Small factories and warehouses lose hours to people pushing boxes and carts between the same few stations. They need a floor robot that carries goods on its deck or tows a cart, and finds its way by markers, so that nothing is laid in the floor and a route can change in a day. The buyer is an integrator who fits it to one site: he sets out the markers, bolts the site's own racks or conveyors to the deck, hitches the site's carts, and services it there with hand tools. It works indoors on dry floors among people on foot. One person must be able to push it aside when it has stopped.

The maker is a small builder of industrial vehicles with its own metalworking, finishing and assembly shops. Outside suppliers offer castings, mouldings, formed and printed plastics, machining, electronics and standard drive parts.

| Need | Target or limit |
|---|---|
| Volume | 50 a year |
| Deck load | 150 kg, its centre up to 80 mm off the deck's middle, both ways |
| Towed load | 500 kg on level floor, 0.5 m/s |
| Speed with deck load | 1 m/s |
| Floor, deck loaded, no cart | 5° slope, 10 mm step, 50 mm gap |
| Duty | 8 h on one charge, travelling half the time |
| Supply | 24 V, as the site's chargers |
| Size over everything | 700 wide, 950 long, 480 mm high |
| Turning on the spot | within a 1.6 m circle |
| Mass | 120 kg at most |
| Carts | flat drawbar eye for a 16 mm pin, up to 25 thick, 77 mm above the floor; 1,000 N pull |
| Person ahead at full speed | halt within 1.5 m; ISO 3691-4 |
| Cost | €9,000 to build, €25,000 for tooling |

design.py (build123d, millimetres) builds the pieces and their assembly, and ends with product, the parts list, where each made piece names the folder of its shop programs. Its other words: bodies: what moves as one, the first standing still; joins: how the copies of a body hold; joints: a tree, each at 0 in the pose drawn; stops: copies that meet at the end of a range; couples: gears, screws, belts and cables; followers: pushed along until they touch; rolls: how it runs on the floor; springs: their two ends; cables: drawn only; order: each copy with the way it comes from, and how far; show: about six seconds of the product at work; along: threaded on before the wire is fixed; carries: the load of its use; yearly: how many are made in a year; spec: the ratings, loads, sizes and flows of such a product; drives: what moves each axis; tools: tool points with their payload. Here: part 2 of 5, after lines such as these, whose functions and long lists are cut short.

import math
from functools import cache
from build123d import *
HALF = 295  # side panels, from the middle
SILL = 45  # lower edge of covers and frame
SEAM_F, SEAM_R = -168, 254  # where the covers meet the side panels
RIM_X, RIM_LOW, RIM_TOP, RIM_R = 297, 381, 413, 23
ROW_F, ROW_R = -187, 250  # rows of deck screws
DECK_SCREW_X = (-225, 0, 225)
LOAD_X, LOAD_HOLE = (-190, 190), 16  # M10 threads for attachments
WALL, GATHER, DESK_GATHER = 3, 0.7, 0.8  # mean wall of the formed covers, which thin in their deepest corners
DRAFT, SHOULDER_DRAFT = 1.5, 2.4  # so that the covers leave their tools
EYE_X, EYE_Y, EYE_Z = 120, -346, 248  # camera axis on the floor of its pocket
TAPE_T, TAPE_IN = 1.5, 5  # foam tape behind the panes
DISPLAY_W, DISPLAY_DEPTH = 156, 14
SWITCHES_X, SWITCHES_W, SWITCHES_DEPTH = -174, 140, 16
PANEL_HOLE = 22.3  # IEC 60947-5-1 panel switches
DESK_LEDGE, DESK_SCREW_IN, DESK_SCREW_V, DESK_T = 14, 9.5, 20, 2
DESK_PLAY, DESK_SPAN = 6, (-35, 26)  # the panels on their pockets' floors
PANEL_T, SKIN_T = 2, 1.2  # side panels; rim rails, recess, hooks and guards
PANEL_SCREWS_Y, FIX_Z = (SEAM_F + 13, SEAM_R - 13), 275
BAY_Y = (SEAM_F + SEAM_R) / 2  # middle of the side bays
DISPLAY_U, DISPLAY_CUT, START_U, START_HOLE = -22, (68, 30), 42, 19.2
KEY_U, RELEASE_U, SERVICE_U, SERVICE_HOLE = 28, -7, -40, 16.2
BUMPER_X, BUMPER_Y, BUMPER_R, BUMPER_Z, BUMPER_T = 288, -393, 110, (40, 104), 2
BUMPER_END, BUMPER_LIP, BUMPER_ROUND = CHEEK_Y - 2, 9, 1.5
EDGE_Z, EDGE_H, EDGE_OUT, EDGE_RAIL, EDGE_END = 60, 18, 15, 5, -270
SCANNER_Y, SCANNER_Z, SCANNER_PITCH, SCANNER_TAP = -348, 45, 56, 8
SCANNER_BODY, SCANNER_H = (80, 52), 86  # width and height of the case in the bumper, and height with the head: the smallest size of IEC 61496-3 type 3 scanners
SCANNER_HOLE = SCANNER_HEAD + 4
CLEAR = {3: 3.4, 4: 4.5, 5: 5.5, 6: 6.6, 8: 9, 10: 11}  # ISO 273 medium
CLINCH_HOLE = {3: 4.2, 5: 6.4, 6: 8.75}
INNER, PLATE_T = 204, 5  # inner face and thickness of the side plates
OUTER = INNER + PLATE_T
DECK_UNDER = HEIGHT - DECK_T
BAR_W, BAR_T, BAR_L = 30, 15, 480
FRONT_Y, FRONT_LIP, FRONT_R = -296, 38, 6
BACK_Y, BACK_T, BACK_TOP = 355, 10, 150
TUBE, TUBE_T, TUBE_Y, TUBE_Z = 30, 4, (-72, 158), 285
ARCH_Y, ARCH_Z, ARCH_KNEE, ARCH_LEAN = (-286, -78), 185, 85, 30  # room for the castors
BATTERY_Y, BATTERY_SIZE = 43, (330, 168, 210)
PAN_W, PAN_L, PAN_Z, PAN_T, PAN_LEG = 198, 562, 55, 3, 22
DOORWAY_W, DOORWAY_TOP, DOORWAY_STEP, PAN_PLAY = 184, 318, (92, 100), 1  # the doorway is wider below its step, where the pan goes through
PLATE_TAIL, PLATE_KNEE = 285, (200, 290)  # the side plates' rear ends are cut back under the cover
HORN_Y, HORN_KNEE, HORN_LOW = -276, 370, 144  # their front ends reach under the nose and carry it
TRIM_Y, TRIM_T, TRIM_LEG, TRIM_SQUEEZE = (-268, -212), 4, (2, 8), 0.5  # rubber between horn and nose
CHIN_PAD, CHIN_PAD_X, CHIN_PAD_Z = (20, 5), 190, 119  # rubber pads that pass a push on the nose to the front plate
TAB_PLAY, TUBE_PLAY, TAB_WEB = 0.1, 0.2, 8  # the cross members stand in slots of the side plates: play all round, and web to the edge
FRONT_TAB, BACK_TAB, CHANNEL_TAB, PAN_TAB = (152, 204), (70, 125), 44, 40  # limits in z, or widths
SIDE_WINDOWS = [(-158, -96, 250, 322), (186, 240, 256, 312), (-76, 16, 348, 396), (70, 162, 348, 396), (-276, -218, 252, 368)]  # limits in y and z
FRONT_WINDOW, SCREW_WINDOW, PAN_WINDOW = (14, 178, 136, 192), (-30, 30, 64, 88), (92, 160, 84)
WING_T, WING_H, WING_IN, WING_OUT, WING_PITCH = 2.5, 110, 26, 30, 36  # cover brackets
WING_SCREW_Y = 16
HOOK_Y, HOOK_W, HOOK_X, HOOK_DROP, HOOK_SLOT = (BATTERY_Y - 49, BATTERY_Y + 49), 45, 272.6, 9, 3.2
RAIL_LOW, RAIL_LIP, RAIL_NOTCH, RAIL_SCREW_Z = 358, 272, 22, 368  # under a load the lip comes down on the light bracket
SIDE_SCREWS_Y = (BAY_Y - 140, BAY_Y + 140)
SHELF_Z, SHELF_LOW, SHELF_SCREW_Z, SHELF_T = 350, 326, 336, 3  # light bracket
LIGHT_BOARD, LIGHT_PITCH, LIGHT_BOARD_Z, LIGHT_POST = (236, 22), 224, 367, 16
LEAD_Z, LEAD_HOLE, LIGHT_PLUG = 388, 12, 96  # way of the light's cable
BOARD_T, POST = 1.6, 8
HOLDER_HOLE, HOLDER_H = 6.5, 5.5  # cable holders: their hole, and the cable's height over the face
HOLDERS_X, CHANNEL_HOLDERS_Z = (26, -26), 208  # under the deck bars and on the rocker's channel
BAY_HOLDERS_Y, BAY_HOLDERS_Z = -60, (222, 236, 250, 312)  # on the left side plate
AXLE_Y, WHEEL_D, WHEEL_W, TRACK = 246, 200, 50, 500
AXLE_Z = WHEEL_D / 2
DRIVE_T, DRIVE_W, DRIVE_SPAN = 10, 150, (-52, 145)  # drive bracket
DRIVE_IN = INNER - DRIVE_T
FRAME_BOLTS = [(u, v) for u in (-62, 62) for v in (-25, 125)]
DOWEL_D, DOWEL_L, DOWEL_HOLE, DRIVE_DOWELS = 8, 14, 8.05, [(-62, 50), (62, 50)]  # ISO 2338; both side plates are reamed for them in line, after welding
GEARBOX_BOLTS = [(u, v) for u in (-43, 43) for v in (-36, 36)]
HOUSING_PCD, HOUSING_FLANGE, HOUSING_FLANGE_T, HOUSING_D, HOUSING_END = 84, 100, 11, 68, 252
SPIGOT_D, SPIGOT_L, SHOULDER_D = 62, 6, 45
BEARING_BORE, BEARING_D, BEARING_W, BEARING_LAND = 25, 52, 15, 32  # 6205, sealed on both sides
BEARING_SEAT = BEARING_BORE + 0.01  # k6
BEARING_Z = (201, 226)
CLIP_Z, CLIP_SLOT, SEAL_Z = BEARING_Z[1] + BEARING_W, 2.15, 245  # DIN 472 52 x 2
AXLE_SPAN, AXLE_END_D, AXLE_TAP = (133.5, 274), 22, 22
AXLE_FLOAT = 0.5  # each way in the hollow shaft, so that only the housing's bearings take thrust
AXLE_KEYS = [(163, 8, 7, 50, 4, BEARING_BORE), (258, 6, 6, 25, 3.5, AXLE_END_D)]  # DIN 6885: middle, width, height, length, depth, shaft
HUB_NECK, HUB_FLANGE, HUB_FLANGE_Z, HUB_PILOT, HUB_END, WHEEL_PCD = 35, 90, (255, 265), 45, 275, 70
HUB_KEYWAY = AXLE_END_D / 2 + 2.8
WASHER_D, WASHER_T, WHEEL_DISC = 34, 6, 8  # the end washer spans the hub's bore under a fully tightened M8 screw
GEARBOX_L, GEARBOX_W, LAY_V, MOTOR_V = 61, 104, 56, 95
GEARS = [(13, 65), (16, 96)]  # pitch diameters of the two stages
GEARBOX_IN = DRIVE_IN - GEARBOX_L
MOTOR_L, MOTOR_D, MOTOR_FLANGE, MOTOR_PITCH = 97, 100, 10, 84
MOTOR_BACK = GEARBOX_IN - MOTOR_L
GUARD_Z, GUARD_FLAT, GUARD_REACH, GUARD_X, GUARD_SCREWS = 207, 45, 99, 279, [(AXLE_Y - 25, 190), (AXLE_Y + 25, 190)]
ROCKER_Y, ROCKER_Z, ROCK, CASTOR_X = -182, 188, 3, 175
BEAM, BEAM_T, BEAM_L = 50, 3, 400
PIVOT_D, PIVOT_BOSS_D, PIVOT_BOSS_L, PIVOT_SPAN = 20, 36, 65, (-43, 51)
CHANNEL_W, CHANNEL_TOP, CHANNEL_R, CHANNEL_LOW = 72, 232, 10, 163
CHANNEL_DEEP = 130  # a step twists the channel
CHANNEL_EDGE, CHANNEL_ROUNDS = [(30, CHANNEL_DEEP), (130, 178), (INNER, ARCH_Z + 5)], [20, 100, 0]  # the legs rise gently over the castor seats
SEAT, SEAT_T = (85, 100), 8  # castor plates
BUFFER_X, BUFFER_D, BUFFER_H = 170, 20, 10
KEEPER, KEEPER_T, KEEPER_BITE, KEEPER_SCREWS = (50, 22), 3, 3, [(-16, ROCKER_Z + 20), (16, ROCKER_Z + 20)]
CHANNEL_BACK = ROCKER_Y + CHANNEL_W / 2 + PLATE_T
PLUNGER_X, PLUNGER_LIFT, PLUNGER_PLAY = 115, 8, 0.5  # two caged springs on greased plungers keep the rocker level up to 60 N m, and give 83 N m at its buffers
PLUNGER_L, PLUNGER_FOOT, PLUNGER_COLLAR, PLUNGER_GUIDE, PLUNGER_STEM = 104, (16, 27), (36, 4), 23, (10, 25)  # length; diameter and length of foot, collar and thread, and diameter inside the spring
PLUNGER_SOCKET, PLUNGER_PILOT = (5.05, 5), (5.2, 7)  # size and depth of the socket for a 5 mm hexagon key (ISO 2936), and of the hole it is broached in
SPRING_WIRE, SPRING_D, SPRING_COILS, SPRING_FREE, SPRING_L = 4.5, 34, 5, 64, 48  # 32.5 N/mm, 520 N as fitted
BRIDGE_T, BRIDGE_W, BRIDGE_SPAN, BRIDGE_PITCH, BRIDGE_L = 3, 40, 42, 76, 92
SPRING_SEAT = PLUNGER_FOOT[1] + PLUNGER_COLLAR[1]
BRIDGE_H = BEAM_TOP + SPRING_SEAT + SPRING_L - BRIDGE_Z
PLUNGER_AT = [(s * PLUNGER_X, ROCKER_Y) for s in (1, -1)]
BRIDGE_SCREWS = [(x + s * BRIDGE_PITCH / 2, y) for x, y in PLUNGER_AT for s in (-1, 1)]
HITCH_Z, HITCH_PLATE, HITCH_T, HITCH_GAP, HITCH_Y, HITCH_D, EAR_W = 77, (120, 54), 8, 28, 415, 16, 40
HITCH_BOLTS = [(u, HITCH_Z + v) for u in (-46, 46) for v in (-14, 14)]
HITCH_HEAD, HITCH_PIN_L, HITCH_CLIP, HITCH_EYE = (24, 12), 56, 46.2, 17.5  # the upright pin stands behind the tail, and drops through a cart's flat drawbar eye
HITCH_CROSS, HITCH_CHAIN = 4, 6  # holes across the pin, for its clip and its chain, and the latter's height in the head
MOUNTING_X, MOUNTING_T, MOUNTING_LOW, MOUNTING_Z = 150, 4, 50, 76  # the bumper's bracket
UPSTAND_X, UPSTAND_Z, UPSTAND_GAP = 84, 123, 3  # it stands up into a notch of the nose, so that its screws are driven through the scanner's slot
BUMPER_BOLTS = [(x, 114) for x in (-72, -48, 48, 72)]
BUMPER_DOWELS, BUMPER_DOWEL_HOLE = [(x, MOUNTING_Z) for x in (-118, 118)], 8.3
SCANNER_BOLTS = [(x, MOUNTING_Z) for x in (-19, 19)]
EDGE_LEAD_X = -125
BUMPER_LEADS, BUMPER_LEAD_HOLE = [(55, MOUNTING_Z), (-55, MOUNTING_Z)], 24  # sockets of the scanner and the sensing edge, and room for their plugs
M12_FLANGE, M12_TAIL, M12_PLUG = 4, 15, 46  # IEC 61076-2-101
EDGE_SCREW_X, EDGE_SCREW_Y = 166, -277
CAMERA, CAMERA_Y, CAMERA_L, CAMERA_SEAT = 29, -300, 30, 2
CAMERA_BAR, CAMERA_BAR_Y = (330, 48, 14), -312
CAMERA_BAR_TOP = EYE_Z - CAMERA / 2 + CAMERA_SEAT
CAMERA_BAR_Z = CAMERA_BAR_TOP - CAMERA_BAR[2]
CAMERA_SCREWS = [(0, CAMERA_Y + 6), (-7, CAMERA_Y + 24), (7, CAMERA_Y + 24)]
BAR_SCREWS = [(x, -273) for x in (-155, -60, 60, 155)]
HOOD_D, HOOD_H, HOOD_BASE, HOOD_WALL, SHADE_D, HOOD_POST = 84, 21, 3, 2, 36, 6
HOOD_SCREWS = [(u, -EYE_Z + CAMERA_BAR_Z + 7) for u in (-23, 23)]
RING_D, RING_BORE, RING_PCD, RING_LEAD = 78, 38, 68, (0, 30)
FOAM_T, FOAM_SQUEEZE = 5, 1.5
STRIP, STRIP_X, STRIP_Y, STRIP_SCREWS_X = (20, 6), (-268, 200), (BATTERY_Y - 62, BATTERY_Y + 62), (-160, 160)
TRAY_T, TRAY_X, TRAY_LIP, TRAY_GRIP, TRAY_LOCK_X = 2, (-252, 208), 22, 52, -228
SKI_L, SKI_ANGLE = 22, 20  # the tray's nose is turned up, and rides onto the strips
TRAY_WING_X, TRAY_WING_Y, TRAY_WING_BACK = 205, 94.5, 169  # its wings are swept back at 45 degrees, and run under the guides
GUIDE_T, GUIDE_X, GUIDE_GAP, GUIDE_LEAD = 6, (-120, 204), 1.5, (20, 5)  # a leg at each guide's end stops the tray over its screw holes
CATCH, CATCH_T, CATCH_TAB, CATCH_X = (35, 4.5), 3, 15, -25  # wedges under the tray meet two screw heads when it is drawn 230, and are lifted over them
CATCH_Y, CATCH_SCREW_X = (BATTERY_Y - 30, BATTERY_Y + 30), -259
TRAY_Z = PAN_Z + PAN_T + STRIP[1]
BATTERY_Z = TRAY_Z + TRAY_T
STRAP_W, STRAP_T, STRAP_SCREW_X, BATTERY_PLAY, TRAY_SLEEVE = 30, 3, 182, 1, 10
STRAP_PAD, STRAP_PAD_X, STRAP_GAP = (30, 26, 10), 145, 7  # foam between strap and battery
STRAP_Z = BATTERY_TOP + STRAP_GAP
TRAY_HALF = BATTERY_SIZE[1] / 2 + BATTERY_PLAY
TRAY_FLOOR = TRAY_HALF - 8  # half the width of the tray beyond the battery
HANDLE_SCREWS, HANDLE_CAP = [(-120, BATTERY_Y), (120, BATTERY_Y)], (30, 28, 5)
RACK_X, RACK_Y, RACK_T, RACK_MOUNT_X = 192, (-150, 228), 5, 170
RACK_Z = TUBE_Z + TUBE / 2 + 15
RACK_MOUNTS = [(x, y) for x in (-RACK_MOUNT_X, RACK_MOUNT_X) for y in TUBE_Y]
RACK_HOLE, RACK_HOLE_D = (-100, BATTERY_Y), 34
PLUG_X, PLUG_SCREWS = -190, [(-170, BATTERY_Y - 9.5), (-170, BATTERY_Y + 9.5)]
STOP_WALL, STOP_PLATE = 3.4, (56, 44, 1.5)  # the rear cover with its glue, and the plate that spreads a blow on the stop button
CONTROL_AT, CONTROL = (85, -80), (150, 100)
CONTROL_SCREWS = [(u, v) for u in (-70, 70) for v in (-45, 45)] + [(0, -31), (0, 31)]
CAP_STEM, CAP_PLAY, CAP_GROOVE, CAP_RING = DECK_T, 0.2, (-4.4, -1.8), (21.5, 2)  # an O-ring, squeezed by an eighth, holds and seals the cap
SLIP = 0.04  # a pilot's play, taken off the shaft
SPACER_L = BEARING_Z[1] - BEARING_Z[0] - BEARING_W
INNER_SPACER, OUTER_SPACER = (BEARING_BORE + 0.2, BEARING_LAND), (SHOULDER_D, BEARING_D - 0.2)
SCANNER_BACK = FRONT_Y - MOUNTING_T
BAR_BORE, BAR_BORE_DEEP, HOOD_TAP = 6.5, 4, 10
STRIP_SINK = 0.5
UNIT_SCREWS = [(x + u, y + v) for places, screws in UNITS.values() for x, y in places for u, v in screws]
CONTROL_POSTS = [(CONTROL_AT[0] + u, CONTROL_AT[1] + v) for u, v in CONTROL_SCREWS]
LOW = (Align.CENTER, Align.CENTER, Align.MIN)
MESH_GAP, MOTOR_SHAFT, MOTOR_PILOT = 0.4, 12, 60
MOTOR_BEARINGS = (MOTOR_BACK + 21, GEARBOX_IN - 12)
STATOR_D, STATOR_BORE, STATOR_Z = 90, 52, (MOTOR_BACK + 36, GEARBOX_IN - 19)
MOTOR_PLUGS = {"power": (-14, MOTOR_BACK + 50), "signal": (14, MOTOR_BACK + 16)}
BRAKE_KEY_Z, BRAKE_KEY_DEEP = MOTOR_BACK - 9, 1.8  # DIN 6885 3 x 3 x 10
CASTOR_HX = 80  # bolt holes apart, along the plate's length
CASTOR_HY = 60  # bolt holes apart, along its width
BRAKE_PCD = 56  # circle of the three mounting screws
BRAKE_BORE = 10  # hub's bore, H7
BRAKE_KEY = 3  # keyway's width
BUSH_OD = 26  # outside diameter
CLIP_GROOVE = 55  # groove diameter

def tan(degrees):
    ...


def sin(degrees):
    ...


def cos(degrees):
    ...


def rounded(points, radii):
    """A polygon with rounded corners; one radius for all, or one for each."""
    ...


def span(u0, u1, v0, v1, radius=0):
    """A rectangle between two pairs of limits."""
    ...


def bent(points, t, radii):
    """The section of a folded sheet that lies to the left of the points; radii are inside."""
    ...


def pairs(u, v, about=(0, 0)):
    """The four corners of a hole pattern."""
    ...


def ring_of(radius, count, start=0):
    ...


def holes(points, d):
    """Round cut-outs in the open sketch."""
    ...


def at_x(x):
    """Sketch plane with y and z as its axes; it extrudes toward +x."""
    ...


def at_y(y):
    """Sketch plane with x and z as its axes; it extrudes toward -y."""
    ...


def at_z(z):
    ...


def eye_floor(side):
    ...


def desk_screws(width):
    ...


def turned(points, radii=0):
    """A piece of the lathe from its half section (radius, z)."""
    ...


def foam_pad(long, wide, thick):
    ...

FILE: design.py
def desk_panel(width):
    with BuildSketch() as panel:
        add(span(DESK_PLAY - width / 2, width / 2 - DESK_PLAY, *DESK_SPAN, 6))
        holes(desk_screws(width), CLEAR[3])
    return panel.sketch


def make_display_panel():
    with BuildPart() as panel:
        with BuildSketch():
            add(desk_panel(DISPLAY_W))
            with Locations((DISPLAY_U, 0)):
                RectangleRounded(*DISPLAY_CUT, 1, mode=Mode.SUBTRACT)
            holes([(START_U, 0)], START_HOLE)
        extrude(amount=DESK_T)
    return panel.part


def make_switch_panel():
    with BuildPart() as panel:
        with BuildSketch():
            add(desk_panel(SWITCHES_W))
            holes([(KEY_U, 0)], PANEL_HOLE)
            add(span(KEY_U - 1.6, KEY_U + 1.6, 0, 12.95), mode=Mode.SUBTRACT)  # IEC 60947-5-1 locating notch
            holes([(RELEASE_U, 0)], START_HOLE)
            holes([(SERVICE_U, 0)], SERVICE_HOLE)
        extrude(amount=DESK_T)
    return panel.part


def make_stop_plate():
    with BuildPart() as plate:
        with BuildSketch():
            RectangleRounded(*STOP_PLATE[:2], 6)
            holes([(0, 0)], PANEL_HOLE)
            add(span(-1.6, 1.6, 0, 12.95), mode=Mode.SUBTRACT)  # IEC 60947-5-1 locating notch
        extrude(amount=STOP_PLATE[2])
    return plate.part


# ---- Frame
def horn(y):
    """The side plates' upper edge under the nose, which falls with the cover's draft."""
    return y, RIM_TOP - WALL - (SEAM_F - y) * tan(DRAFT) - TRIM_T + TRIM_SQUEEZE


def tab_slot(u0, u1, v0, v1):
    return span(u0 - TAB_PLAY, u1 + TAB_PLAY, v0 - TAB_PLAY, v1 + TAB_PLAY)


def doorway():
    """The battery's way through a side plate; the pan drops onto the tab in its sill."""
    pan, tab = PAN_W / 2 + PAN_PLAY, PAN_Z + PAN_T - 0.5
    jamb = [(PAN_TAB / 2, tab), (PAN_TAB / 2, PAN_Z), (pan, PAN_Z), (pan, DOORWAY_STEP[0]), (DOORWAY_W / 2, DOORWAY_STEP[1]), (DOORWAY_W / 2, DOORWAY_TOP)]
    radii = [1, 0, 2 * PAN_T, 5, 5, 10]
    return rounded([(BATTERY_Y + u, z) for u, z in jamb] + [(BATTERY_Y - u, z) for u, z in jamb[::-1]], radii + radii[::-1])


def make_side_plate():
    seat, bar = DECK_UNDER - BAR_T, BAR_W / 2
    slot = HOUSING_FLANGE / 2 + 0.5
    front, back = FRONT_Y - TAB_WEB, BACK_Y + TAB_WEB
    with BuildPart() as plate:
        with BuildSketch(at_x(0)):
            add(rounded([(FRONT_Y, SILL), (back, SILL), (back, PLATE_KNEE[0]), (PLATE_TAIL, PLATE_KNEE[1]), (PLATE_TAIL, seat), (ROW_R - bar, seat), (ROW_R - bar, DECK_UNDER), (ROW_F + bar, DECK_UNDER),
                         (ROW_F + bar, seat), (ROW_F - bar - 1, seat), horn(ROW_F - bar - 1), horn(HORN_Y), (front, HORN_KNEE), (front, HORN_LOW), (FRONT_Y, HORN_LOW)], [3, 3, 20, 20, 8, 0, 0, 0, 0, 0, 2, 10, 20, 3, 0]))
            add(rounded([(ARCH_Y[0], 0), (ARCH_Y[1], 0), (ARCH_Y[1], ARCH_Z), (ARCH_Y[0] + ARCH_LEAN, ARCH_Z), (ARCH_Y[0], ARCH_KNEE)], [0, 0, 30, 30, 30]), mode=Mode.SUBTRACT)
            add(doorway(), mode=Mode.SUBTRACT)
            with Locations((AXLE_Y, AXLE_Z)):  # the drive goes up into this slot and hangs on its dowels
                Circle(slot, mode=Mode.SUBTRACT)
                Rectangle(2 * slot, AXLE_Z, align=(Align.CENTER, Align.MAX), mode=Mode.SUBTRACT)
            for window in SIDE_WINDOWS:
                add(span(*window, 14), mode=Mode.SUBTRACT)
            add(tab_slot(FRONT_Y, FRONT_Y + PLATE_T, *FRONT_TAB), mode=Mode.SUBTRACT)
            add(tab_slot(BACK_Y - BACK_T, BACK_Y, *BACK_TAB), mode=Mode.SUBTRACT)
            add(tab_slot(ROCKER_Y - CHANNEL_TAB / 2, ROCKER_Y + CHANNEL_TAB / 2, CHANNEL_TOP, CHANNEL_TOP + PLATE_T), mode=Mode.SUBTRACT)
            with Locations([(y, TUBE_Z) for y in TUBE_Y]):
                RectangleRounded(TUBE + 2 * TUBE_PLAY, TUBE + 2 * TUBE_PLAY, 1.5 * TUBE_T, mode=Mode.SUBTRACT)
            holes([(BAY_Y, LEAD_Z)], 24)
            holes([(BAY_HOLDERS_Y, z) for z in BAY_HOLDERS_Z], HOLDER_HOLE)
            holes([(AXLE_Y + u, AXLE_Z + v) for u, v in FRAME_BOLTS], CLEAR[10])
            holes([(AXLE_Y + u, AXLE_Z + v) for u, v in DRIVE_DOWELS], DOWEL_HOLE)
            holes([(y, z) for y in SIDE_SCREWS_Y for z in (RAIL_SCREW_Z, SHELF_SCREW_Z)] + GUARD_SCREWS, 5)
            holes([(y, FIX_Z + s * WING_PITCH / 2) for y in (SEAM_F - WING_SCREW_Y, SEAM_R + WING_SCREW_Y) for s in (-1, 1)], 5)
        extrude(amount=PLATE_T)
    return plate.part


def make_front_plate():
    with BuildPart() as plate:
        with BuildSketch(at_x(0)):
            add(bent([(FRONT_Y + FRONT_LIP, CAMERA_BAR_Z), (FRONT_Y, CAMERA_BAR_Z), (FRONT_Y, SILL)], PLATE_T, FRONT_R))
        extrude(amount=INNER, both=True)
        with BuildSketch(at_y(FRONT_Y + PLATE_T)):
            add(span(-OUTER, OUTER, *FRONT_TAB))
        extrude(amount=PLATE_T)
        with BuildSketch(at_y(FRONT_Y + PLATE_T)):
            add(span(*SCREW_WINDOW, 8))
            add(span(*FRONT_WINDOW, 16))
            mirror(about=Plane.YZ)
            for points, d in ((BUMPER_BOLTS, 6), (BUMPER_DOWELS, DOWEL_D), (BUMPER_LEADS, SERVICE_HOLE)):
                with Locations(points):
                    Circle(d / 2)
        extrude(amount=PLATE_T, mode=Mode.SUBTRACT)
        with Locations([(x, y, CAMERA_BAR_Z) for x, y in BAR_SCREWS]):
            Hole(5 / 2, PLATE_T)
    return plate.part


def make_rear_plate():
    with BuildPart() as plate:
        with BuildSketch(at_y(BACK_Y)):
            add(span(-INNER, INNER, SILL, BACK_TOP))
            add(span(-OUTER, OUTER, *BACK_TAB))
            holes(HITCH_BOLTS, 8)
        extrude(amount=BACK_T)
    return plate.part


def make_rocker_channel():
    y0, y1, top = ROCKER_Y - CHANNEL_W / 2, ROCKER_Y + CHANNEL_W / 2, CHANNEL_TOP + PLATE_T
    with BuildPart() as channel:
        with BuildSketch(at_x(0)):
            add(bent([(y0, CHANNEL_LOW), (y0, CHANNEL_TOP), (y1, CHANNEL_TOP), (y1, CHANNEL_DEEP)], PLATE_T, CHANNEL_R))
        extrude(amount=INNER, both=True)
        with BuildSketch(at_y(0)):
            add(rounded([(-INNER, top), *[(-x, z) for x, z in CHANNEL_EDGE[::-1]], *CHANNEL_EDGE, (INNER, top)], [0, *CHANNEL_ROUNDS[::-1], *CHANNEL_ROUNDS, 0]))
            holes([(0, ROCKER_Z)], PIVOT_D)
        extrude(amount=HALF, mode=Mode.INTERSECT)
        with BuildSketch(at_z(CHANNEL_TOP)), Locations((0, ROCKER_Y)):
            Rectangle(2 * OUTER, CHANNEL_TAB)
        extrude(amount=PLATE_T)
        with BuildSketch(at_y(CHANNEL_BACK)):
            with Locations(KEEPER_SCREWS):
                Circle(5 / 2)
        extrude(amount=PLATE_T, mode=Mode.SUBTRACT)
        with BuildSketch(at_y(y0)):
            with Locations([(x, CHANNEL_HOLDERS_Z) for x in HOLDERS_X]):
                Circle(HOLDER_HOLE / 2)
        extrude(amount=PLATE_T, mode=Mode.SUBTRACT)
        with Locations([(s * BUFFER_X, ROCKER_Y, top) for s in (-1, 1)] + [(*p, top) for p in BRIDGE_SCREWS]):
            Hole(6 / 2, PLATE_T)
        with Locations([(*p, top) for p in PLUNGER_AT]):
            Hole((PLUNGER_FOOT[0] + PLUNGER_PLAY) / 2, PLATE_T)
    return channel.part


def make_floor_pan():
    y0, y1 = BATTERY_Y - PAN_W / 2, BATTERY_Y + PAN_W / 2
    with BuildPart() as pan:
        with BuildSketch(at_x(0)):
            add(bent([(y0, PAN_Z + PAN_LEG), (y0, PAN_Z), (y1, PAN_Z), (y1, PAN_Z + PAN_LEG)], PAN_T, PAN_T))
        extrude(amount=PAN_L / 2, both=True)
        with BuildSketch(at_z(PAN_Z)):
            with Locations([(s * (HOOK_X + SKIN_T - HOOK_SLOT / 2), y) for s in (-1, 1) for y in HOOK_Y]):
                Rectangle(HOOK_SLOT, HOOK_W + 1)
            with Locations([(x, y) for x in STRIP_SCREWS_X for y in STRIP_Y]):
                Circle(3 / 2)
            with Locations([(TRAY_LOCK_X, y) for y in STRIP_Y]):
                Circle(CLINCH_HOLE[6] / 2)
            with Locations([(CATCH_SCREW_X, y) for y in CATCH_Y]):
                Circle(5 / 2)
            for x in (INNER, -OUTER):
                add(tab_slot(x, x + PLATE_T, BATTERY_Y - PAN_TAB / 2, BATTERY_Y + PAN_TAB / 2))
            with Locations([(s * PAN_WINDOW[0], BATTERY_Y) for s in (-1, 1)]):
                RectangleRounded(*PAN_WINDOW[1:], 20)
        extrude(amount=PAN_T, mode=Mode.SUBTRACT)
    return pan.part


def make_tray_guide():
    (mouth, end), (long, high), top, under = GUIDE_X, GUIDE_LEAD, PAN_Z + PAN_LEG, BATTERY_Z + GUIDE_GAP
    inside, low = PAN_W / 2 - PAN_T - GUIDE_T, PAN_Z + 2 * PAN_T
    home = TRAY_WING_X - (inside - TRAY_FLOOR) + 0.2
    with BuildPart() as guide:
        with BuildSketch(at_y(0)):
            add(rounded([(mouth, top), (mouth, under + high), (mouth + long, under), (home, under), (home, low), (end, low), (end, top)], [1, 1, 5, 0, 1, 1, 1]))
        extrude(amount=GUIDE_T / 2, both=True)
    return guide.part


def square_tube(size, wall, length):
    with BuildPart() as tube:
        with BuildSketch(at_x(0)):
            RectangleRounded(size, size, 1.5 * wall)
            RectangleRounded(size - 2 * wall, size - 2 * wall, 0.5 * wall, mode=Mode.SUBTRACT)
        extrude(amount=length / 2, both=True)
    return tube.part


def make_cross_tube():
    with BuildPart() as tube:
        add(square_tube(TUBE, TUBE_T, 2 * OUTER))
        with Locations([(s * RACK_MOUNT_X, 0, TUBE / 2) for s in (-1, 1)]):
            Hole(4 / 2, TUBE_T)
    return tube.part


def make_deck_bar():
    with BuildPart() as bar:
        with BuildSketch():
            Rectangle(BAR_L, BAR_W)
            holes([(x, 0) for x in DECK_SCREW_X], 6)
            holes([(x, 0) for x in LOAD_X], 10)
            holes([(x, 0) for x in HOLDERS_X], HOLDER_HOLE)
        extrude(amount=BAR_T)
    return bar.part


def make_hitch_plate():
    with BuildPart() as plate:
        with BuildSketch(at_y(BACK_Y + HITCH_T)):
            with Locations((0, HITCH_Z)):
                RectangleRounded(*HITCH_PLATE, 6)
            holes(HITCH_BOLTS, CLEAR[8])
        extrude(amount=HITCH_T)
    return plate.part


def make_hitch_ear():
    with BuildPart() as ear:
        with BuildSketch():
            add(span(-EAR_W / 2, EAR_W / 2, BACK_Y + HITCH_T, HITCH_Y))
            with Locations((0, HITCH_Y)):
                Circle(EAR_W / 2)
                Circle(HITCH_EYE / 2, mode=Mode.SUBTRACT)
        extrude(amount=HITCH_T)
    return ear.part


def make_hitch_pin():
    r, (head, high) = HITCH_D / 2, HITCH_HEAD
    with BuildPart() as pin:
        add(turned([(0, -HITCH_PIN_L), (r - 1.5, -HITCH_PIN_L), (r, 1.5 - HITCH_PIN_L), (r, 0), (head / 2, 0), (head / 2, high - 1), (head / 2 - 1, high), (0, high)]))
        with Locations((0, 0, -HITCH_CLIP), (0, 0, HITCH_CHAIN)):
            Cylinder(HITCH_CROSS / 2, 2 * head, rotation=(0, 90, 0), mode=Mode.SUBTRACT)
    return pin.part


# ---- Drive
def make_drive_bracket():
    with BuildPart() as plate:
        with BuildSketch(at_z(DRIVE_IN)):
            add(span(-DRIVE_W / 2, DRIVE_W / 2, *DRIVE_SPAN, 10))
            add(span(-40, 40, 66, 125, 14), mode=Mode.SUBTRACT)
            Circle(SPIGOT_D / 2, mode=Mode.SUBTRACT)
            holes(FRAME_BOLTS, 10)
            holes(DRIVE_DOWELS, DOWEL_D)
            holes(ring_of(HOUSING_PCD / 2, 4), 8)
            holes(GEARBOX_BOLTS, 6)
        extrude(amount=DRIVE_T)
        chamfer(plate.faces().sort_by(Axis.Z)[-1].edges().filter_by(GeomType.CIRCLE).sort_by(SortBy.RADIUS)[-1], 0.5)
    return plate.part


def make_bearing_housing():
    low, top, bore, spigot, groove = INNER - SPIGOT_L, INNER + HOUSING_FLANGE_T, BEARING_D / 2, (SPIGOT_D - SLIP) / 2, CLIP_GROOVE / 2
    flange, body = HOUSING_FLANGE / 2, HOUSING_D / 2
    with BuildPart() as housing:
        add(turned([(SHOULDER_D / 2, low), (spigot - 0.5, low), (spigot, low + 0.5), (spigot, INNER), (flange - 0.5, INNER), (flange, INNER + 0.5), (flange, top - 0.5), (flange - 0.5, top), (body, top),
                    (body, HOUSING_END - 1), (body - 1, HOUSING_END), (bore + 0.8, HOUSING_END), (bore, HOUSING_END - 0.8), (bore, CLIP_Z + CLIP_SLOT), (groove, CLIP_Z + CLIP_SLOT), (groove, CLIP_Z),
                    (bore, CLIP_Z), (bore, BEARING_Z[0]), (SHOULDER_D / 2, BEARING_Z[0])]))
        with Locations([(*p, top) for p in ring_of(HOUSING_PCD / 2, 4)]):
            Hole(CLEAR[8] / 2)
    return housing.part


def make_axle():
    (low, top), r, end, collar = AXLE_SPAN, BEARING_SEAT / 2, (AXLE_END_D - SLIP / 2) / 2, BEARING_LAND / 2
    slip, step, shoulder = (BEARING_BORE - SLIP / 2) / 2, CLIP_Z - 0.5, DRIVE_IN + 1 + AXLE_FLOAT
    with BuildPart() as axle:
        add(turned([(0, low + AXLE_TAP), (4, low + AXLE_TAP), (4, low), (slip - 1, low), (slip, low + 1), (slip, shoulder), (collar, shoulder), (collar, BEARING_Z[0]), (r, BEARING_Z[0]), (r, step - 0.5), (r - 0.5, step),
                    (end, step), (end, top - 1), (end - 1, top), (4, top), (4, top - AXLE_TAP), (0, top - AXLE_TAP)]))
        for middle, wide, _, long, deep, shaft in AXLE_KEYS:
            with BuildSketch(at_y(shaft / 2 - deep)):
                with Locations((0, middle)):
                    SlotOverall(long, wide, rotation=90)
            extrude(amount=-shaft, mode=Mode.SUBTRACT)
    return axle.part


def sleeve(bore, outside, low, top, edge=0):
    with BuildPart() as ring:
        with BuildSketch(at_z(low)):
            Circle(outside / 2)
            if bore:
                Circle(bore / 2, mode=Mode.SUBTRACT)
        extrude(amount=top - low)
        if edge:
            chamfer(ring.edges().filter_by(GeomType.CIRCLE), edge)
    return ring.part


def make_inner_spacer():
    return sleeve(*INNER_SPACER, 0, SPACER_L, 0.5)


def make_outer_spacer():
    return sleeve(*OUTER_SPACER, 0, SPACER_L)


def make_hub():
    bore, land, neck, flange, pilot, (low, top) = AXLE_END_D / 2, BEARING_LAND / 2, HUB_NECK / 2, HUB_FLANGE / 2, (HUB_PILOT - SLIP) / 2, HUB_FLANGE_Z
    with BuildPart() as hub:
        add(turned([(bore + 0.5, CLIP_Z), (land, CLIP_Z), (neck, CLIP_Z + 3), (neck, low), (flange - 0.5, low), (flange, low + 0.5), (flange, top - 0.5), (flange - 0.5, top), (pilot, top),
                    (pilot, HUB_END - 1), (pilot - 1, HUB_END), (bore, HUB_END), (bore, CLIP_Z + 0.5)]))
        with BuildSketch(at_z(CLIP_Z)):
            add(span(-AXLE_KEYS[1][1] / 2, AXLE_KEYS[1][1] / 2, 0, HUB_KEYWAY))
            with Locations(ring_of(WHEEL_PCD / 2, 6)):
                Circle(8 / 2)
        extrude(amount=HUB_END - CLIP_Z, mode=Mode.SUBTRACT)
    return hub.part


def make_end_washer():
    return sleeve(CLEAR[8], WASHER_D, 0, WASHER_T)


def make_splash_guard():
    drop, tab = GUARD_Z - GUARD_REACH + GUARD_FLAT, OUTER + 8
    with BuildPart() as guard:
        with BuildSketch(at_x(tab)):
            add(bent([(AXLE_Y - GUARD_REACH, drop), (AXLE_Y - GUARD_FLAT, GUARD_Z), (AXLE_Y + GUARD_FLAT, GUARD_Z), (AXLE_Y + GUARD_REACH, drop)], SKIN_T, SKIN_T))
        extrude(amount=GUARD_X - tab)
        with BuildSketch(at_y(AXLE_Y)):
            add(bent([(OUTER + SKIN_T, GUARD_Z - 27), (OUTER + SKIN_T, GUARD_Z), (tab + 1, GUARD_Z)], SKIN_T, SKIN_T))
        extrude(amount=GUARD_FLAT - 8, both=True)
        with BuildSketch(at_x(OUTER)):
            with Locations(GUARD_SCREWS):
                Circle(CLEAR[5] / 2)
        extrude(amount=SKIN_T, mode=Mode.SUBTRACT)
    return guard.part


# ---- Rocker, drawn about its pivot
def make_rocker_beam():
    with BuildPart() as beam:
        add(square_tube(BEAM, BEAM_T, BEAM_L))
        Cylinder(PIVOT_BOSS_D / 2, BEAM, rotation=(90, 0, 0), mode=Mode.SUBTRACT)
    return beam.part


def make_pivot_boss():
    return sleeve(BUSH_OD, PIVOT_BOSS_D - 0.2, -PIVOT_BOSS_L / 2, PIVOT_BOSS_L / 2, 0.5)


def make_castor_seat():
    with BuildPart() as seat:
        with BuildSketch():
            RectangleRounded(*SEAT, 6)
            holes(pairs(CASTOR_HY / 2, CASTOR_HX / 2), 8)
        extrude(amount=SEAT_T)
    return seat.part


def make_pivot_pin():
    (low, top), r = PIVOT_SPAN, PIVOT_D / 2 - SLIP / 2
    with BuildPart() as pin:
        add(sleeve(0, 2 * r, low, top, 1))
        with BuildSketch(at_z(CHANNEL_BACK - ROCKER_Y)):  # the keeper's slot
            add(span(-r, r, PIVOT_D / 2 - KEEPER_BITE, r + 1))
        extrude(amount=KEEPER_T + 0.2, mode=Mode.SUBTRACT)
    return pin.part


def make_keeper():
    low = ROCKER_Z + PIVOT_D / 2 - KEEPER_BITE
    with BuildPart() as keeper:
        with BuildSketch(at_y(CHANNEL_BACK + KEEPER_T)):
            add(span(-KEEPER[0] / 2, KEEPER[0] / 2, low, low + KEEPER[1], 2))
            holes(KEEPER_SCREWS, CLEAR[5])
        extrude(amount=KEEPER_T)
    return keeper.part


def make_plunger():
    """Its foot stands on the rocker. The lock nut on its stem takes the spring's preload, and is set so that the foot just touches with the rocker level; a key in the stem's socket holds against it."""
    foot, collar, guide, stem = PLUNGER_FOOT[0] / 2, PLUNGER_COLLAR[0] / 2, PLUNGER_GUIDE / 2, PLUNGER_STEM[0] / 2
    low, shoulder = PLUNGER_FOOT[1], SPRING_SEAT + SPRING_L - PLUNGER_LIFT
    with BuildPart() as plunger:
        add(turned([(0, 0), (foot, 0), (foot, low), (collar, low), (collar, SPRING_SEAT), (guide, SPRING_SEAT), (guide, shoulder - 1), (guide - 1, shoulder), (stem, shoulder),
                    (stem, PLUNGER_L - 1), (stem - 1, PLUNGER_L), (0, PLUNGER_L)], [0, 5] + [0] * 10))
        with Locations((0, 0, PLUNGER_L)):
            Hole(PLUNGER_PILOT[0] / 2, PLUNGER_PILOT[1])
        with BuildSketch(at_z(PLUNGER_L)):
            RegularPolygon(PLUNGER_SOCKET[0] / 2, 6, major_radius=False)
        extrude(amount=-PLUNGER_SOCKET[1], mode=Mode.SUBTRACT)
    return plunger.part


def make_rocker_spring():
    return sleeve(SPRING_D - 2 * SPRING_WIRE, SPRING_D, 0, SPRING_L)

def make_spring_bridge():
    leg, end = BRIDGE_SPAN / 2, BRIDGE_L / 2
    with BuildPart() as bridge:
        with BuildSketch(at_y(0)):
            add(bent([(-end, 0), (-leg, 0), (-leg, BRIDGE_H), (leg, BRIDGE_H), (leg, 0), (end, 0)], BRIDGE_T, BRIDGE_T))
        extrude(amount=BRIDGE_W / 2, both=True)
        with Locations((0, 0, BRIDGE_H + BRIDGE_T)):
            Hole((PLUNGER_STEM[0] + PLUNGER_PLAY) / 2, BRIDGE_T)
        with Locations([(s * BRIDGE_PITCH / 2, 0, BRIDGE_T) for s in (-1, 1)]):
            Hole(CLEAR[6] / 2, BRIDGE_T)
    return bridge.part


# ---- Bumper
def bumper_blank():
    ear = BUMPER_X - 35
    with BuildPart() as blank:
        with BuildSketch(at_z(BUMPER_Z[1] - BUMPER_T)):
            add(rounded([(-BUMPER_X, BUMPER_Y), (BUMPER_X, BUMPER_Y), (BUMPER_X, BUMPER_END), (ear, BUMPER_END), (ear, FRONT_Y - 1), (-ear, FRONT_Y - 1), (-ear, BUMPER_END), (-BUMPER_X, BUMPER_END)],
                        [BUMPER_R, BUMPER_R, 0, 3, 8, 8, 3, 0]))
            holes([(0, SCANNER_Y)], SCANNER_HOLE)
            add(tab_slot(-UPSTAND_X, UPSTAND_X, SCANNER_BACK, FRONT_Y), mode=Mode.SUBTRACT)
        extrude(amount=BUMPER_T)
    return blank.part


def make_bumper_top():
    with BuildPart() as top:
        add(bumper_blank())
        rim = top.faces().sort_by(Axis.Z)[-1].outer_wire().edges()
        fillet([e for e in rim if e.center().Y < SCANNER_Y or abs(e.center().X) > BUMPER_X - 1], BUMPER_ROUND)
    return top.part


def make_bumper_wall():
    lip, end = BUMPER_X - BUMPER_T + BUMPER_LIP, BUMPER_END - BUMPER_T
    with BuildPart() as wall:
        with BuildSketch(at_z(BUMPER_Z[0])):
            add(bent([(-lip, end), (-BUMPER_X, end), (-BUMPER_X, BUMPER_Y), (BUMPER_X, BUMPER_Y), (BUMPER_X, end), (lip, end)], BUMPER_T, [BUMPER_T, BUMPER_R - BUMPER_T, BUMPER_R - BUMPER_T, BUMPER_T]))
        extrude(amount=BUMPER_Z[1] - BUMPER_T - BUMPER_Z[0])
        with BuildSketch(at_y(BUMPER_Y + BUMPER_T)):
            with Locations([(s * EDGE_SCREW_X, EDGE_Z) for s in (-1, 1)]):
                Circle(CLEAR[4] / 2)
            with Locations((EDGE_LEAD_X, EDGE_Z)):
                Circle(9 / 2)
        extrude(amount=BUMPER_T, mode=Mode.SUBTRACT)
        with BuildSketch(at_x(0)):
            with Locations((EDGE_SCREW_Y, EDGE_Z)):
                Circle(CLEAR[4] / 2)
        extrude(amount=BUMPER_X, both=True, mode=Mode.SUBTRACT)
    return wall.part


def make_bumper_bracket():
    tip = BUMPER_Y + BUMPER_T
    with BuildPart() as bracket:
        with BuildSketch(at_z(MOUNTING_LOW)):
            add(bent([(MOUNTING_X, tip), (MOUNTING_X, FRONT_Y), (-MOUNTING_X, FRONT_Y), (-MOUNTING_X, tip)], MOUNTING_T, MOUNTING_T + 1))
        extrude(amount=BUMPER_Z[1] - BUMPER_T - MOUNTING_LOW)
        with BuildSketch(at_y(FRONT_Y)):
            add(span(-UPSTAND_X, UPSTAND_X, MOUNTING_Z, UPSTAND_Z, 6))
        extrude(amount=MOUNTING_T)
        with BuildSketch(at_y(FRONT_Y)):
            for points, d in ((BUMPER_BOLTS, CLEAR[6]), (BUMPER_DOWELS, BUMPER_DOWEL_HOLE), (SCANNER_BOLTS, CLEAR[5]), (BUMPER_LEADS, BUMPER_LEAD_HOLE)):
                with Locations(points):
                    Circle(d / 2)
        extrude(amount=MOUNTING_T, mode=Mode.SUBTRACT)
    return bracket.part


def make_scanner_bracket():
    with BuildPart() as bracket:
        with BuildSketch(at_x(0)):
            add(bent([(SCANNER_Y - SCANNER_PITCH / 2 - 8, SCANNER_Z - BUMPER_T), (SCANNER_BACK, SCANNER_Z - BUMPER_T), (SCANNER_BACK, MOUNTING_Z + 16)], BUMPER_T, BUMPER_T))
        extrude(amount=SCANNER_BODY[0] / 2, both=True)
        with BuildSketch(at_y(SCANNER_BACK)):
            with Locations(SCANNER_BOLTS):
                Circle(CLINCH_HOLE[5] / 2)
        extrude(amount=BUMPER_T, mode=Mode.SUBTRACT)
        with Locations([(*p, SCANNER_Z) for p in pairs(SCANNER_PITCH / 2, SCANNER_PITCH / 2, (0, SCANNER_Y))]):
            Hole(CLEAR[5] / 2)
    return bracket.part


# ---- Cameras
def make_camera_bar():
    long, wide, high = CAMERA_BAR
    with BuildPart() as bar:
        with BuildSketch(at_z(CAMERA_BAR_Z)):
            add(span(-long / 2, long / 2, CAMERA_BAR_Y, CAMERA_BAR_Y + wide))
            holes(BAR_SCREWS, CLEAR[5])
        extrude(amount=high)
        with BuildSketch(at_z(CAMERA_BAR_TOP)):  # both seats are cut in one set-up, so that the cameras look the same way
            with Locations([(s * EYE_X, CAMERA_BAR_Y + wide / 2) for s in (-1, 1)]):
                Rectangle(CAMERA + 0.05, wide)
        extrude(amount=-CAMERA_SEAT, mode=Mode.SUBTRACT)
        with Locations([Location((s * EYE_X + u, y, CAMERA_BAR_Z), (180, 0, 0)) for s in (-1, 1) for u, y in CAMERA_SCREWS]):
            CounterBoreHole(CLEAR[3] / 2, BAR_BORE / 2, BAR_BORE_DEEP)
        with BuildSketch(at_y(CAMERA_BAR_Y + HOOD_TAP)):
            with Locations([(s * EYE_X + u, EYE_Z + v) for s in (-1, 1) for u, v in HOOD_SCREWS]):
                Circle(3 / 2)
        extrude(amount=HOOD_TAP, mode=Mode.SUBTRACT)
    return bar.part


def hood_plane(side):
    return Plane((side * EYE_X, CAMERA_BAR_Y, EYE_Z), x_dir=(1, 0, 0), z_dir=(0, -1, 0))


def light_hood(side):
    """Carries the infrared ring; its inner tube keeps the glare off the lens. z runs along the line of sight."""
    window = Plane(hood_plane(side).location.inverse() * eye_floor(side).location)
    with BuildPart() as hood:
        add(sleeve(SHADE_D - 2 * HOOD_WALL, SHADE_D, 0, 45))
        split(bisect_by=window.offset(TAPE_T + FOAM_SQUEEZE - FOAM_T), keep=Keep.BOTTOM)
        add(sleeve(SHADE_D - 2 * HOOD_WALL, HOOD_D, 0, HOOD_BASE))
        add(sleeve(HOOD_D - 2 * HOOD_WALL, HOOD_D, 0, HOOD_H))
        with BuildSketch():
            with Locations(ring_of(RING_PCD / 2, 3, 30)):
                Circle(3.75)
        extrude(amount=HOOD_BASE + HOOD_POST)
        with BuildSketch():
            with Locations(ring_of(RING_PCD / 2, 3, 30)):
                Circle(2.4 / 2)
            with Locations(HOOD_SCREWS):
                Circle(CLEAR[3] / 2)
            with Locations(RING_LEAD):
                RectangleRounded(16, 12, 2)
        extrude(amount=HOOD_BASE + HOOD_POST, mode=Mode.SUBTRACT)
    return hood.part


def make_left_hood():
    return light_hood(1)


def make_right_hood():
    with BuildPart() as hood:
        add(light_hood(1))
        mirror(about=Plane.YZ, mode=Mode.REPLACE)
    return hood.part


def make_foam_ring():
    return sleeve(SHADE_D - 6, SHADE_D + 4, 0, FOAM_T)


def make_infrared_board():
    with BuildPart() as board:
        with BuildSketch():
            Circle(RING_D / 2)
            Circle(RING_BORE / 2, mode=Mode.SUBTRACT)
            holes(ring_of(RING_PCD / 2, 3, 30), 3.2)
        extrude(amount=BOARD_T)
    return board.part


# ---- Battery tray and electronics plate
def make_slide_strip():
    with BuildPart() as strip:
        with BuildSketch():
            add(span(*STRIP_X, -STRIP[0] / 2, STRIP[0] / 2, 3))
            holes([(TRAY_LOCK_X, 0)], TRAY_SLEEVE + 0.4)
        extrude(amount=STRIP[1])
        with Locations([(x, 0, STRIP[1]) for x in STRIP_SCREWS_X]):
            CounterSinkHole(CLEAR[3] / 2, 3.36 + STRIP_SINK, counter_sink_angle=90)  # ISO 10642 M3, sunk under the sliding face
    return strip.part


def make_battery_tray():
    grip, nose = TRAY_X
    ski = (nose + SKI_L * cos(SKI_ANGLE), TRAY_Z + SKI_L * sin(SKI_ANGLE))
    wing = [(TRAY_WING_BACK, TRAY_WING_Y), (TRAY_WING_X - TRAY_WING_Y + TRAY_FLOOR, TRAY_WING_Y), (TRAY_WING_X, TRAY_FLOOR)]
    with BuildPart() as tray:
        with BuildSketch(at_x(0)):
            add(bent([(BATTERY_Y + TRAY_HALF, TRAY_Z + TRAY_LIP), (BATTERY_Y + TRAY_HALF, BATTERY_Z), (BATTERY_Y - TRAY_HALF, BATTERY_Z), (BATTERY_Y - TRAY_HALF, TRAY_Z + TRAY_LIP)], TRAY_T, TRAY_T))
        extrude(amount=BATTERY_SIZE[0] / 2, both=True)
        with BuildSketch(at_y(BATTERY_Y)):
            add(bent([(grip, TRAY_Z + TRAY_GRIP), (grip, TRAY_Z), (nose, TRAY_Z), ski], TRAY_T, TRAY_T))
        extrude(amount=TRAY_FLOOR, both=True)
        with BuildSketch(at_z(TRAY_Z)):
            add(rounded([(x, BATTERY_Y + v) for x, v in wing] + [(x, BATTERY_Y - v) for x, v in wing[::-1]], [2, 2, 0, 0, 2, 2]))
        extrude(amount=TRAY_T)
        with BuildSketch(at_x(grip)):
            with Locations((BATTERY_Y, TRAY_Z + TRAY_GRIP - 24)):
                SlotOverall(90, 26)
        extrude(amount=TRAY_T, mode=Mode.SUBTRACT)
        with BuildSketch(at_z(TRAY_Z)):
            with Locations([(s * STRAP_SCREW_X, BATTERY_Y) for s in (-1, 1)]):
                Circle(CLINCH_HOLE[5] / 2)
            with Locations([(TRAY_LOCK_X, y) for y in STRIP_Y]):
                SlotOverall(CLEAR[6] + 2, CLEAR[6])
            with Locations([(CATCH_X + CATCH[0] / 2, y) for y in CATCH_Y]):
                Rectangle(CATCH_TAB + 2 * TAB_PLAY, CATCH_T + 2 * TAB_PLAY)
        extrude(amount=TRAY_T, mode=Mode.SUBTRACT)
    return tray.part


def make_tray_catch():
    long, deep = CATCH
    with BuildPart() as catch:
        with BuildSketch(at_y(0)):
            add(rounded([(0, 0), (0, -deep), (long / 3, -deep), (long, -1), (long, 0)], 0))
            with Locations((long / 2, 0)):
                Rectangle(CATCH_TAB, 2 * (TRAY_T - 0.3))
        extrude(amount=CATCH_T / 2, both=True)
    return catch.part


def make_battery_strap():
    end, foot = BATTERY_SIZE[0] / 2 + BATTERY_PLAY, STRAP_SCREW_X + 11
    with BuildPart() as strap:
        with BuildSketch(at_y(BATTERY_Y)):
            add(bent([(-foot, BATTERY_Z), (-end, BATTERY_Z), (-end, STRAP_Z), (end, STRAP_Z), (end, BATTERY_Z), (foot, BATTERY_Z)], STRAP_T, STRAP_T))
        extrude(amount=STRAP_W / 2, both=True)
        with Locations([(s * STRAP_SCREW_X, BATTERY_Y, BATTERY_Z + STRAP_T) for s in (-1, 1)]):
            Hole(CLEAR[5] / 2, STRAP_T)
        with Locations([(*p, STRAP_Z + STRAP_T) for p in HANDLE_SCREWS]):
            Hole(CLINCH_HOLE[5] / 2, STRAP_T)
    return strap.part


def make_strap_pad():
    return foam_pad(*STRAP_PAD)


def make_electronics_plate():
    with BuildPart() as plate:
        with BuildSketch(at_z(RACK_Z)):
            add(span(-RACK_X, RACK_X, *RACK_Y, 10))
            holes(RACK_MOUNTS, CLEAR[4])
            holes([RACK_HOLE], RACK_HOLE_D)
            holes(UNIT_SCREWS, 4)
            holes(CONTROL_POSTS + PLUG_SCREWS, 3)
        extrude(amount=RACK_T)
    return plate.part


def make_controller_board():
    with BuildPart() as board:
        with BuildSketch():
            Rectangle(*CONTROL)
            holes(CONTROL_SCREWS, 3.2)
        extrude(amount=BOARD_T)
    return board.part


# ---- Bought parts
HEADS = {  # diameter and height of the head, and the key, by thread
    "ISO4762": {3: (5.5, 3, 2.5), 4: (7, 4, 3), 5: (8.5, 5, 4), 6: (10, 6, 5), 8: (13, 8, 6), 10: (16, 10, 8)},
    "ISO7380": {3: (5.7, 1.65, 2), 4: (7.6, 2.2, 2.5), 5: (9.5, 2.75, 3), 6: (10.5, 3.3, 4)},
    "ISO10642": {3: (6.72, 1.86, 2)},
    "ISO7046": {6: (12.6, 3.3, 6.8)},
    "ISO4017": {8: (13, 5.3, 0)},
    "TAPPING": {2.9: (5.6, 2.2, 1.8)}}


@cache
def make_screw(name):
    kind, size = name.split()
    d, long = map(float, size.lstrip("M").split("x"))
    head, high, key = HEADS[kind][d]
    r, h, tip = d / 2, head / 2, [(0, -long), (0.4 * d, -long), (d / 2, 0.1 * d - long)]
    sunk = [(r, -high), (h, 0), (0, 0)]
    crowns = {"ISO4762": [(r, 0), (h, 0), (h, 0.9 * high), (h - 0.1 * high, high), (0, high)], "ISO10642": sunk, "ISO7046": sunk, "ISO4017": [(r, 0), (0, 0)]}
    top = 0 if crowns.get(kind) is sunk else high
    with BuildPart() as screw:
        add(turned(tip + crowns.get(kind, [(r, 0), (h, 0), (h, 0.15 * high), (0.8 * h, 0.65 * high), (0.45 * h, high), (0, high)])))
        if kind == "ISO7046":  # cross recess
            for plane in (Plane.XZ, Plane.YZ):
                with BuildSketch(plane):
                    add(rounded([(-key / 2, 0), (-key / 6, -high), (key / 6, -high), (key / 2, 0)], 0))
                extrude(amount=key / 10, both=True, mode=Mode.SUBTRACT)
        else:
            with BuildSketch(at_z(top)):
                RegularPolygon((key or head) / 2, 6, major_radius=False)
            extrude(amount=-0.55 * high if key else -high, mode=Mode.SUBTRACT if key else Mode.ADD)
    return screw.part


def hexagon(across, bore, low, top):
    with BuildPart() as nut:
        with BuildSketch(at_z(low)):
            RegularPolygon(across / 2, 6, major_radius=False)
            Circle(bore / 2, mode=Mode.SUBTRACT)
        extrude(amount=top - low)
    return nut.part


def make_lock_nut(d):
    across, steel, high = {3: (5.5, 2.4, 4), 4: (7, 3.2, 5), 10: (16, 8.4, 11.4)}[d]  # ISO 10511
    with BuildPart() as nut:
        add(hexagon(across, d, 0, steel))
        add(turned([(d / 2, steel), (0.47 * across, steel), (0.4 * across, high), (d / 2, high)]))
    return nut.part


def make_clinch_nut(d):
    body, high = {5: (8.7, 2), 6: (11, 4)}[d]
    return turned([(d / 2, -0.9), (CLINCH_HOLE[d] / 2, -0.9), (CLINCH_HOLE[d] / 2, 0), (body / 2, 0), (body / 2, high), (d / 2, high)])


def make_cap_ring():
    with BuildPart() as ring:
        Torus(sum(CAP_RING) / 2, CAP_RING[1] / 2)
    return ring.part


def make_tray_sleeve():
    return sleeve(CLEAR[6], TRAY_SLEEVE, 0, STRIP[1])


def make_cable_holder():
    """The cable runs along x and snaps in between the jaws."""
    with BuildPart() as holder:
        with BuildSketch(at_x(0)):
            add(span(-4.5, 4.5, 0, HOLDER_H + 4, [0, 0, 2.5, 2.5]))
            holes([(0, HOLDER_H)], 5.2)
            add(span(-1.6, 1.6, HOLDER_H, 2 * HOLDER_H), mode=Mode.SUBTRACT)
        extrude(amount=4, both=True)
        stem = (HOLDER_HOLE + 0.04) / 2
        add(turned([(0, -PLATE_T), (stem - 0.8, -PLATE_T), (stem, 1 - PLATE_T), (stem, 0), (0, 0)]))
    return holder.part


def make_dowel():
    return sleeve(0, DOWEL_D + 0.01, 0, DOWEL_L, 0.8)  # m6


def make_horn_trim():
    """Drawn along z, on an edge that looks toward +y."""
    half, (leg, deep) = PLATE_T / 2, TRIM_LEG
    with BuildPart() as trim:
        with BuildSketch():
            add(span(-half - leg, half + leg, -deep, TRIM_T, [0.5, 0.5, 2, 2]))
            add(span(-half, half, -deep, 0), mode=Mode.SUBTRACT)
        extrude(amount=TRIM_Y[1] - TRIM_Y[0])
    return trim.part


def make_chin_pad():
    r, high = CHIN_PAD[0] / 2, CHIN_PAD[1]
    return turned([(0, -high), (0.84 * r, -high), (r, 0), (0, 0)])


def make_insert():
    return sleeve(5, 6, -8, 0)


def make_light_post():
    return sleeve(3, CLINCH_HOLE[3], 0, LIGHT_POST)


def make_key(wide, high, long):
    with BuildPart() as key:
        with BuildSketch():
            SlotOverall(long, wide)
        extrude(amount=high)
    return key.part


def make_bearing_inner():
    return sleeve(BEARING_BORE, 33.6, 0, BEARING_W, 0.6)


def make_bearing_outer():
    return sleeve(34.2, BEARING_D, 0, BEARING_W, 0.6)


def make_grommet(hole, bore, sheet):
    r, lip = hole / 2, hole / 2 + 1.5
    return turned([(bore / 2, -2), (lip, -2), (lip, 0), (r, 0), (r, sheet), (lip, sheet), (lip, sheet + 2), (bore / 2, sheet + 2)], [0.8, 0.8, 0, 0, 0, 0, 0.8, 0.8])


def make_bumper_socket():
    return turned([(0, -M12_TAIL), (8, -M12_TAIL), (8, 0), (10, 0), (10, M12_FLANGE - 0.4), (9.6, M12_FLANGE), (6, M12_FLANGE), (6, -5), (0, -5)])


def make_bumper_socket_nut():
    return hexagon(19, 16, -PLATE_T - 3, -PLATE_T)


def make_bumper_plug():
    return turned([(0, -8.5), (5.6, -8.5), (6, -8.1), (6, 0), (10, 0), (10, 6), (9, 6), (9, M12_PLUG - 12), (5, M12_PLUG), (0, M12_PLUG)])


def make_buffer_stud():
    return turned([(0, -8), (3, -8), (3, 0), (BUFFER_D / 2 - 0.3, 0), (BUFFER_D / 2 - 0.3, 1.5), (0, 1.5)])


def make_buffer():
    return turned([(0, 1.5), (BUFFER_D / 2, 1.5), (BUFFER_D / 2, BUFFER_H), (0, BUFFER_H)], [0, 0, 2, 0])


def make_wheel_centre():
    low, top, disc = (TRACK - WHEEL_W) / 2, (TRACK + WHEEL_W) / 2, HUB_FLANGE_Z[1]
    with BuildPart() as centre:
        add(turned([(HUB_PILOT / 2, disc), (79, disc), (79, low), (85, low), (85, top), (79, top), (79, disc + WHEEL_DISC), (HUB_PILOT / 2, disc + WHEEL_DISC)], [0, 5, 0, 0, 0, 0, 0, 0]))
        with BuildSketch(at_z(disc)):
            with Locations(ring_of(WHEEL_PCD / 2, 6)):
                Circle(CLEAR[8] / 2)
            with Locations(ring_of(60, 6, 30)):
                Circle(11)
        extrude(amount=WHEEL_DISC, mode=Mode.SUBTRACT)
    return centre.part


def make_tyre():
    low, top = (TRACK - WHEEL_W) / 2, (TRACK + WHEEL_W) / 2
    return turned([(85, low), (WHEEL_D / 2, low), (WHEEL_D / 2, top), (85, top)], [0, 6, 6, 0])


MOTOR_BOLTS = pairs(MOTOR_PITCH / 2, MOTOR_PITCH / 2)


def make_gear_case():
    low, half = GEARBOX_IN, GEARBOX_W / 2
    with BuildPart() as case:
        with BuildSketch(at_z(low)):
            add(span(-half, half, -half, MOTOR_V + half, 10))
            Circle(20.1, mode=Mode.SUBTRACT)
            holes(GEARBOX_BOLTS, CLEAR[6])
        extrude(amount=GEARBOX_L)
        with BuildSketch(at_z(low + 13)):  # the greased room of the gears
            for v, d in ((0, GEARS[1][1]), (LAY_V, GEARS[0][1]), (MOTOR_V, 24)):
                with Locations((0, v)):
                    Circle(d / 2 + 1)
        extrude(amount=GEARBOX_L - 21, mode=Mode.SUBTRACT)
        with Locations((0, LAY_V, 0)):
            add(sleeve(0, 12.1, low + 4, DRIVE_IN - 2), mode=Mode.SUBTRACT)
        with Locations((0, MOTOR_V, 0)):
            add(sleeve(0, MOTOR_PILOT + 0.05, low, low + 2.5), mode=Mode.SUBTRACT)
            add(sleeve(0, 20.1, low, low + 13), mode=Mode.SUBTRACT)
            with Locations(MOTOR_BOLTS):
                add(sleeve(0, 6, low, low + 12), mode=Mode.SUBTRACT)
    return case.part


def make_output_gear():
    with BuildPart() as gear:
        add(sleeve(BEARING_BORE, 40, GEARBOX_IN + 1, DRIVE_IN + 1, 0.5))
        add(sleeve(36, GEARS[1][1] - MESH_GAP, DRIVE_IN - 28, DRIVE_IN - 10))
        with BuildSketch(at_z(GEARBOX_IN)):
            add(span(-4, 4, 0, BEARING_BORE / 2 + 3.3))
        extrude(amount=GEARBOX_L + 1, mode=Mode.SUBTRACT)
    return gear.part


def make_layshaft():
    with BuildPart() as shaft:
        add(sleeve(0, 12, GEARBOX_IN + 4.2, DRIVE_IN - 2.2))
        add(sleeve(0, GEARS[0][1] - MESH_GAP, GEARBOX_IN + 16, GEARBOX_IN + 30))
        add(sleeve(0, GEARS[1][0] - MESH_GAP, GEARBOX_IN + 30, DRIVE_IN - 9))
    return shaft.part


def motor_shaft_end():
    """The motor's shaft end with its flat."""
    with BuildPart() as end:
        add(sleeve(0, MOTOR_SHAFT, GEARBOX_IN + 2, GEARBOX_IN + 13))
        split(bisect_by=at_x(MOTOR_SHAFT / 2 - 1.5), keep=Keep.BOTTOM)
    return end.part


def make_input_pinion():
    with BuildPart() as pinion:
        add(sleeve(0, 20, GEARBOX_IN + 3, GEARBOX_IN + 15))
        add(sleeve(0, GEARS[0][0] - MESH_GAP, GEARBOX_IN + 15, GEARBOX_IN + 31))
        add(motor_shaft_end(), mode=Mode.SUBTRACT)
    return pinion.part


BRAKE_SCREWS = [(u, -v) for u, v in ring_of(BRAKE_PCD / 2, 3, 90)]


def make_motor_case():
    back = MOTOR_BACK
    with BuildPart() as case:
        with BuildSketch(at_z(GEARBOX_IN - MOTOR_FLANGE)):
            RectangleRounded(GEARBOX_W, GEARBOX_W, 10)
            holes(MOTOR_BOLTS, CLEAR[6])
        extrude(amount=MOTOR_FLANGE)
        add(sleeve(0, MOTOR_D, back, GEARBOX_IN - 2, 1))
        add(sleeve(0, MOTOR_PILOT, GEARBOX_IN, GEARBOX_IN + 2))
        for u, z in MOTOR_PLUGS.values():
            with Locations((u, MOTOR_D / 2, z)):
                Box(16, 14, 14)
        for d, low, top in ((14, back, GEARBOX_IN + 2), (56, back + 10, back + 21), (STATOR_D, back + 29, GEARBOX_IN - 12), *((28, z, z + 8) for z in MOTOR_BEARINGS)):
            add(sleeve(0, d, low, top), mode=Mode.SUBTRACT)
        with Locations(BRAKE_SCREWS):
            add(sleeve(0, 3, back, back + 9), mode=Mode.SUBTRACT)
    return case.part


def make_motor_stator():
    low, top = STATOR_Z
    with BuildPart() as stator:
        with BuildSketch(at_z(low)):
            Circle(STATOR_D / 2)
            Circle(STATOR_BORE / 2, mode=Mode.SUBTRACT)
            with PolarLocations(STATOR_BORE / 2 + 4, 12):
                Rectangle(14, 3, mode=Mode.SUBTRACT)
        extrude(amount=top - low)
        for z in (low - 5, top):  # ends of the winding
            add(sleeve(STATOR_BORE + 6, STATOR_D - 6, z, z + 5))
    return stator.part


def make_motor_rotor():
    with BuildPart() as rotor:
        add(sleeve(0, BRAKE_BORE - 0.02, MOTOR_BACK - 17, MOTOR_BACK + 10, 0.5))
        add(sleeve(0, MOTOR_SHAFT, MOTOR_BACK + 8, GEARBOX_IN + 2))
        add(motor_shaft_end())
        add(sleeve(0, STATOR_BORE - 1, *STATOR_Z))
        with BuildSketch(at_y(BRAKE_KEY_DEEP - BRAKE_BORE / 2)):
            with Locations((0, BRAKE_KEY_Z)):
                SlotOverall(10, BRAKE_KEY, rotation=90)
        extrude(amount=5, mode=Mode.SUBTRACT)
    return rotor.part


def make_motor_bearing():
    return sleeve(MOTOR_SHAFT + 0.04, 28, 0, 8, 0.3)


def make_encoder_disc():
    r = MOTOR_SHAFT / 2
    return turned([(r, MOTOR_BACK + 14), (20, MOTOR_BACK + 14), (20, MOTOR_BACK + 15), (9, MOTOR_BACK + 15), (9, MOTOR_BACK + 20), (r, MOTOR_BACK + 20)])


def make_encoder_reader():
    with BuildPart() as reader:
        add(sleeve(18, 54, MOTOR_BACK + 10, MOTOR_BACK + 10 + BOARD_T))
        with Locations((0, 17, MOTOR_BACK + 10 + BOARD_T)):
            Box(9, 7, 1.6, align=LOW)
    return reader.part
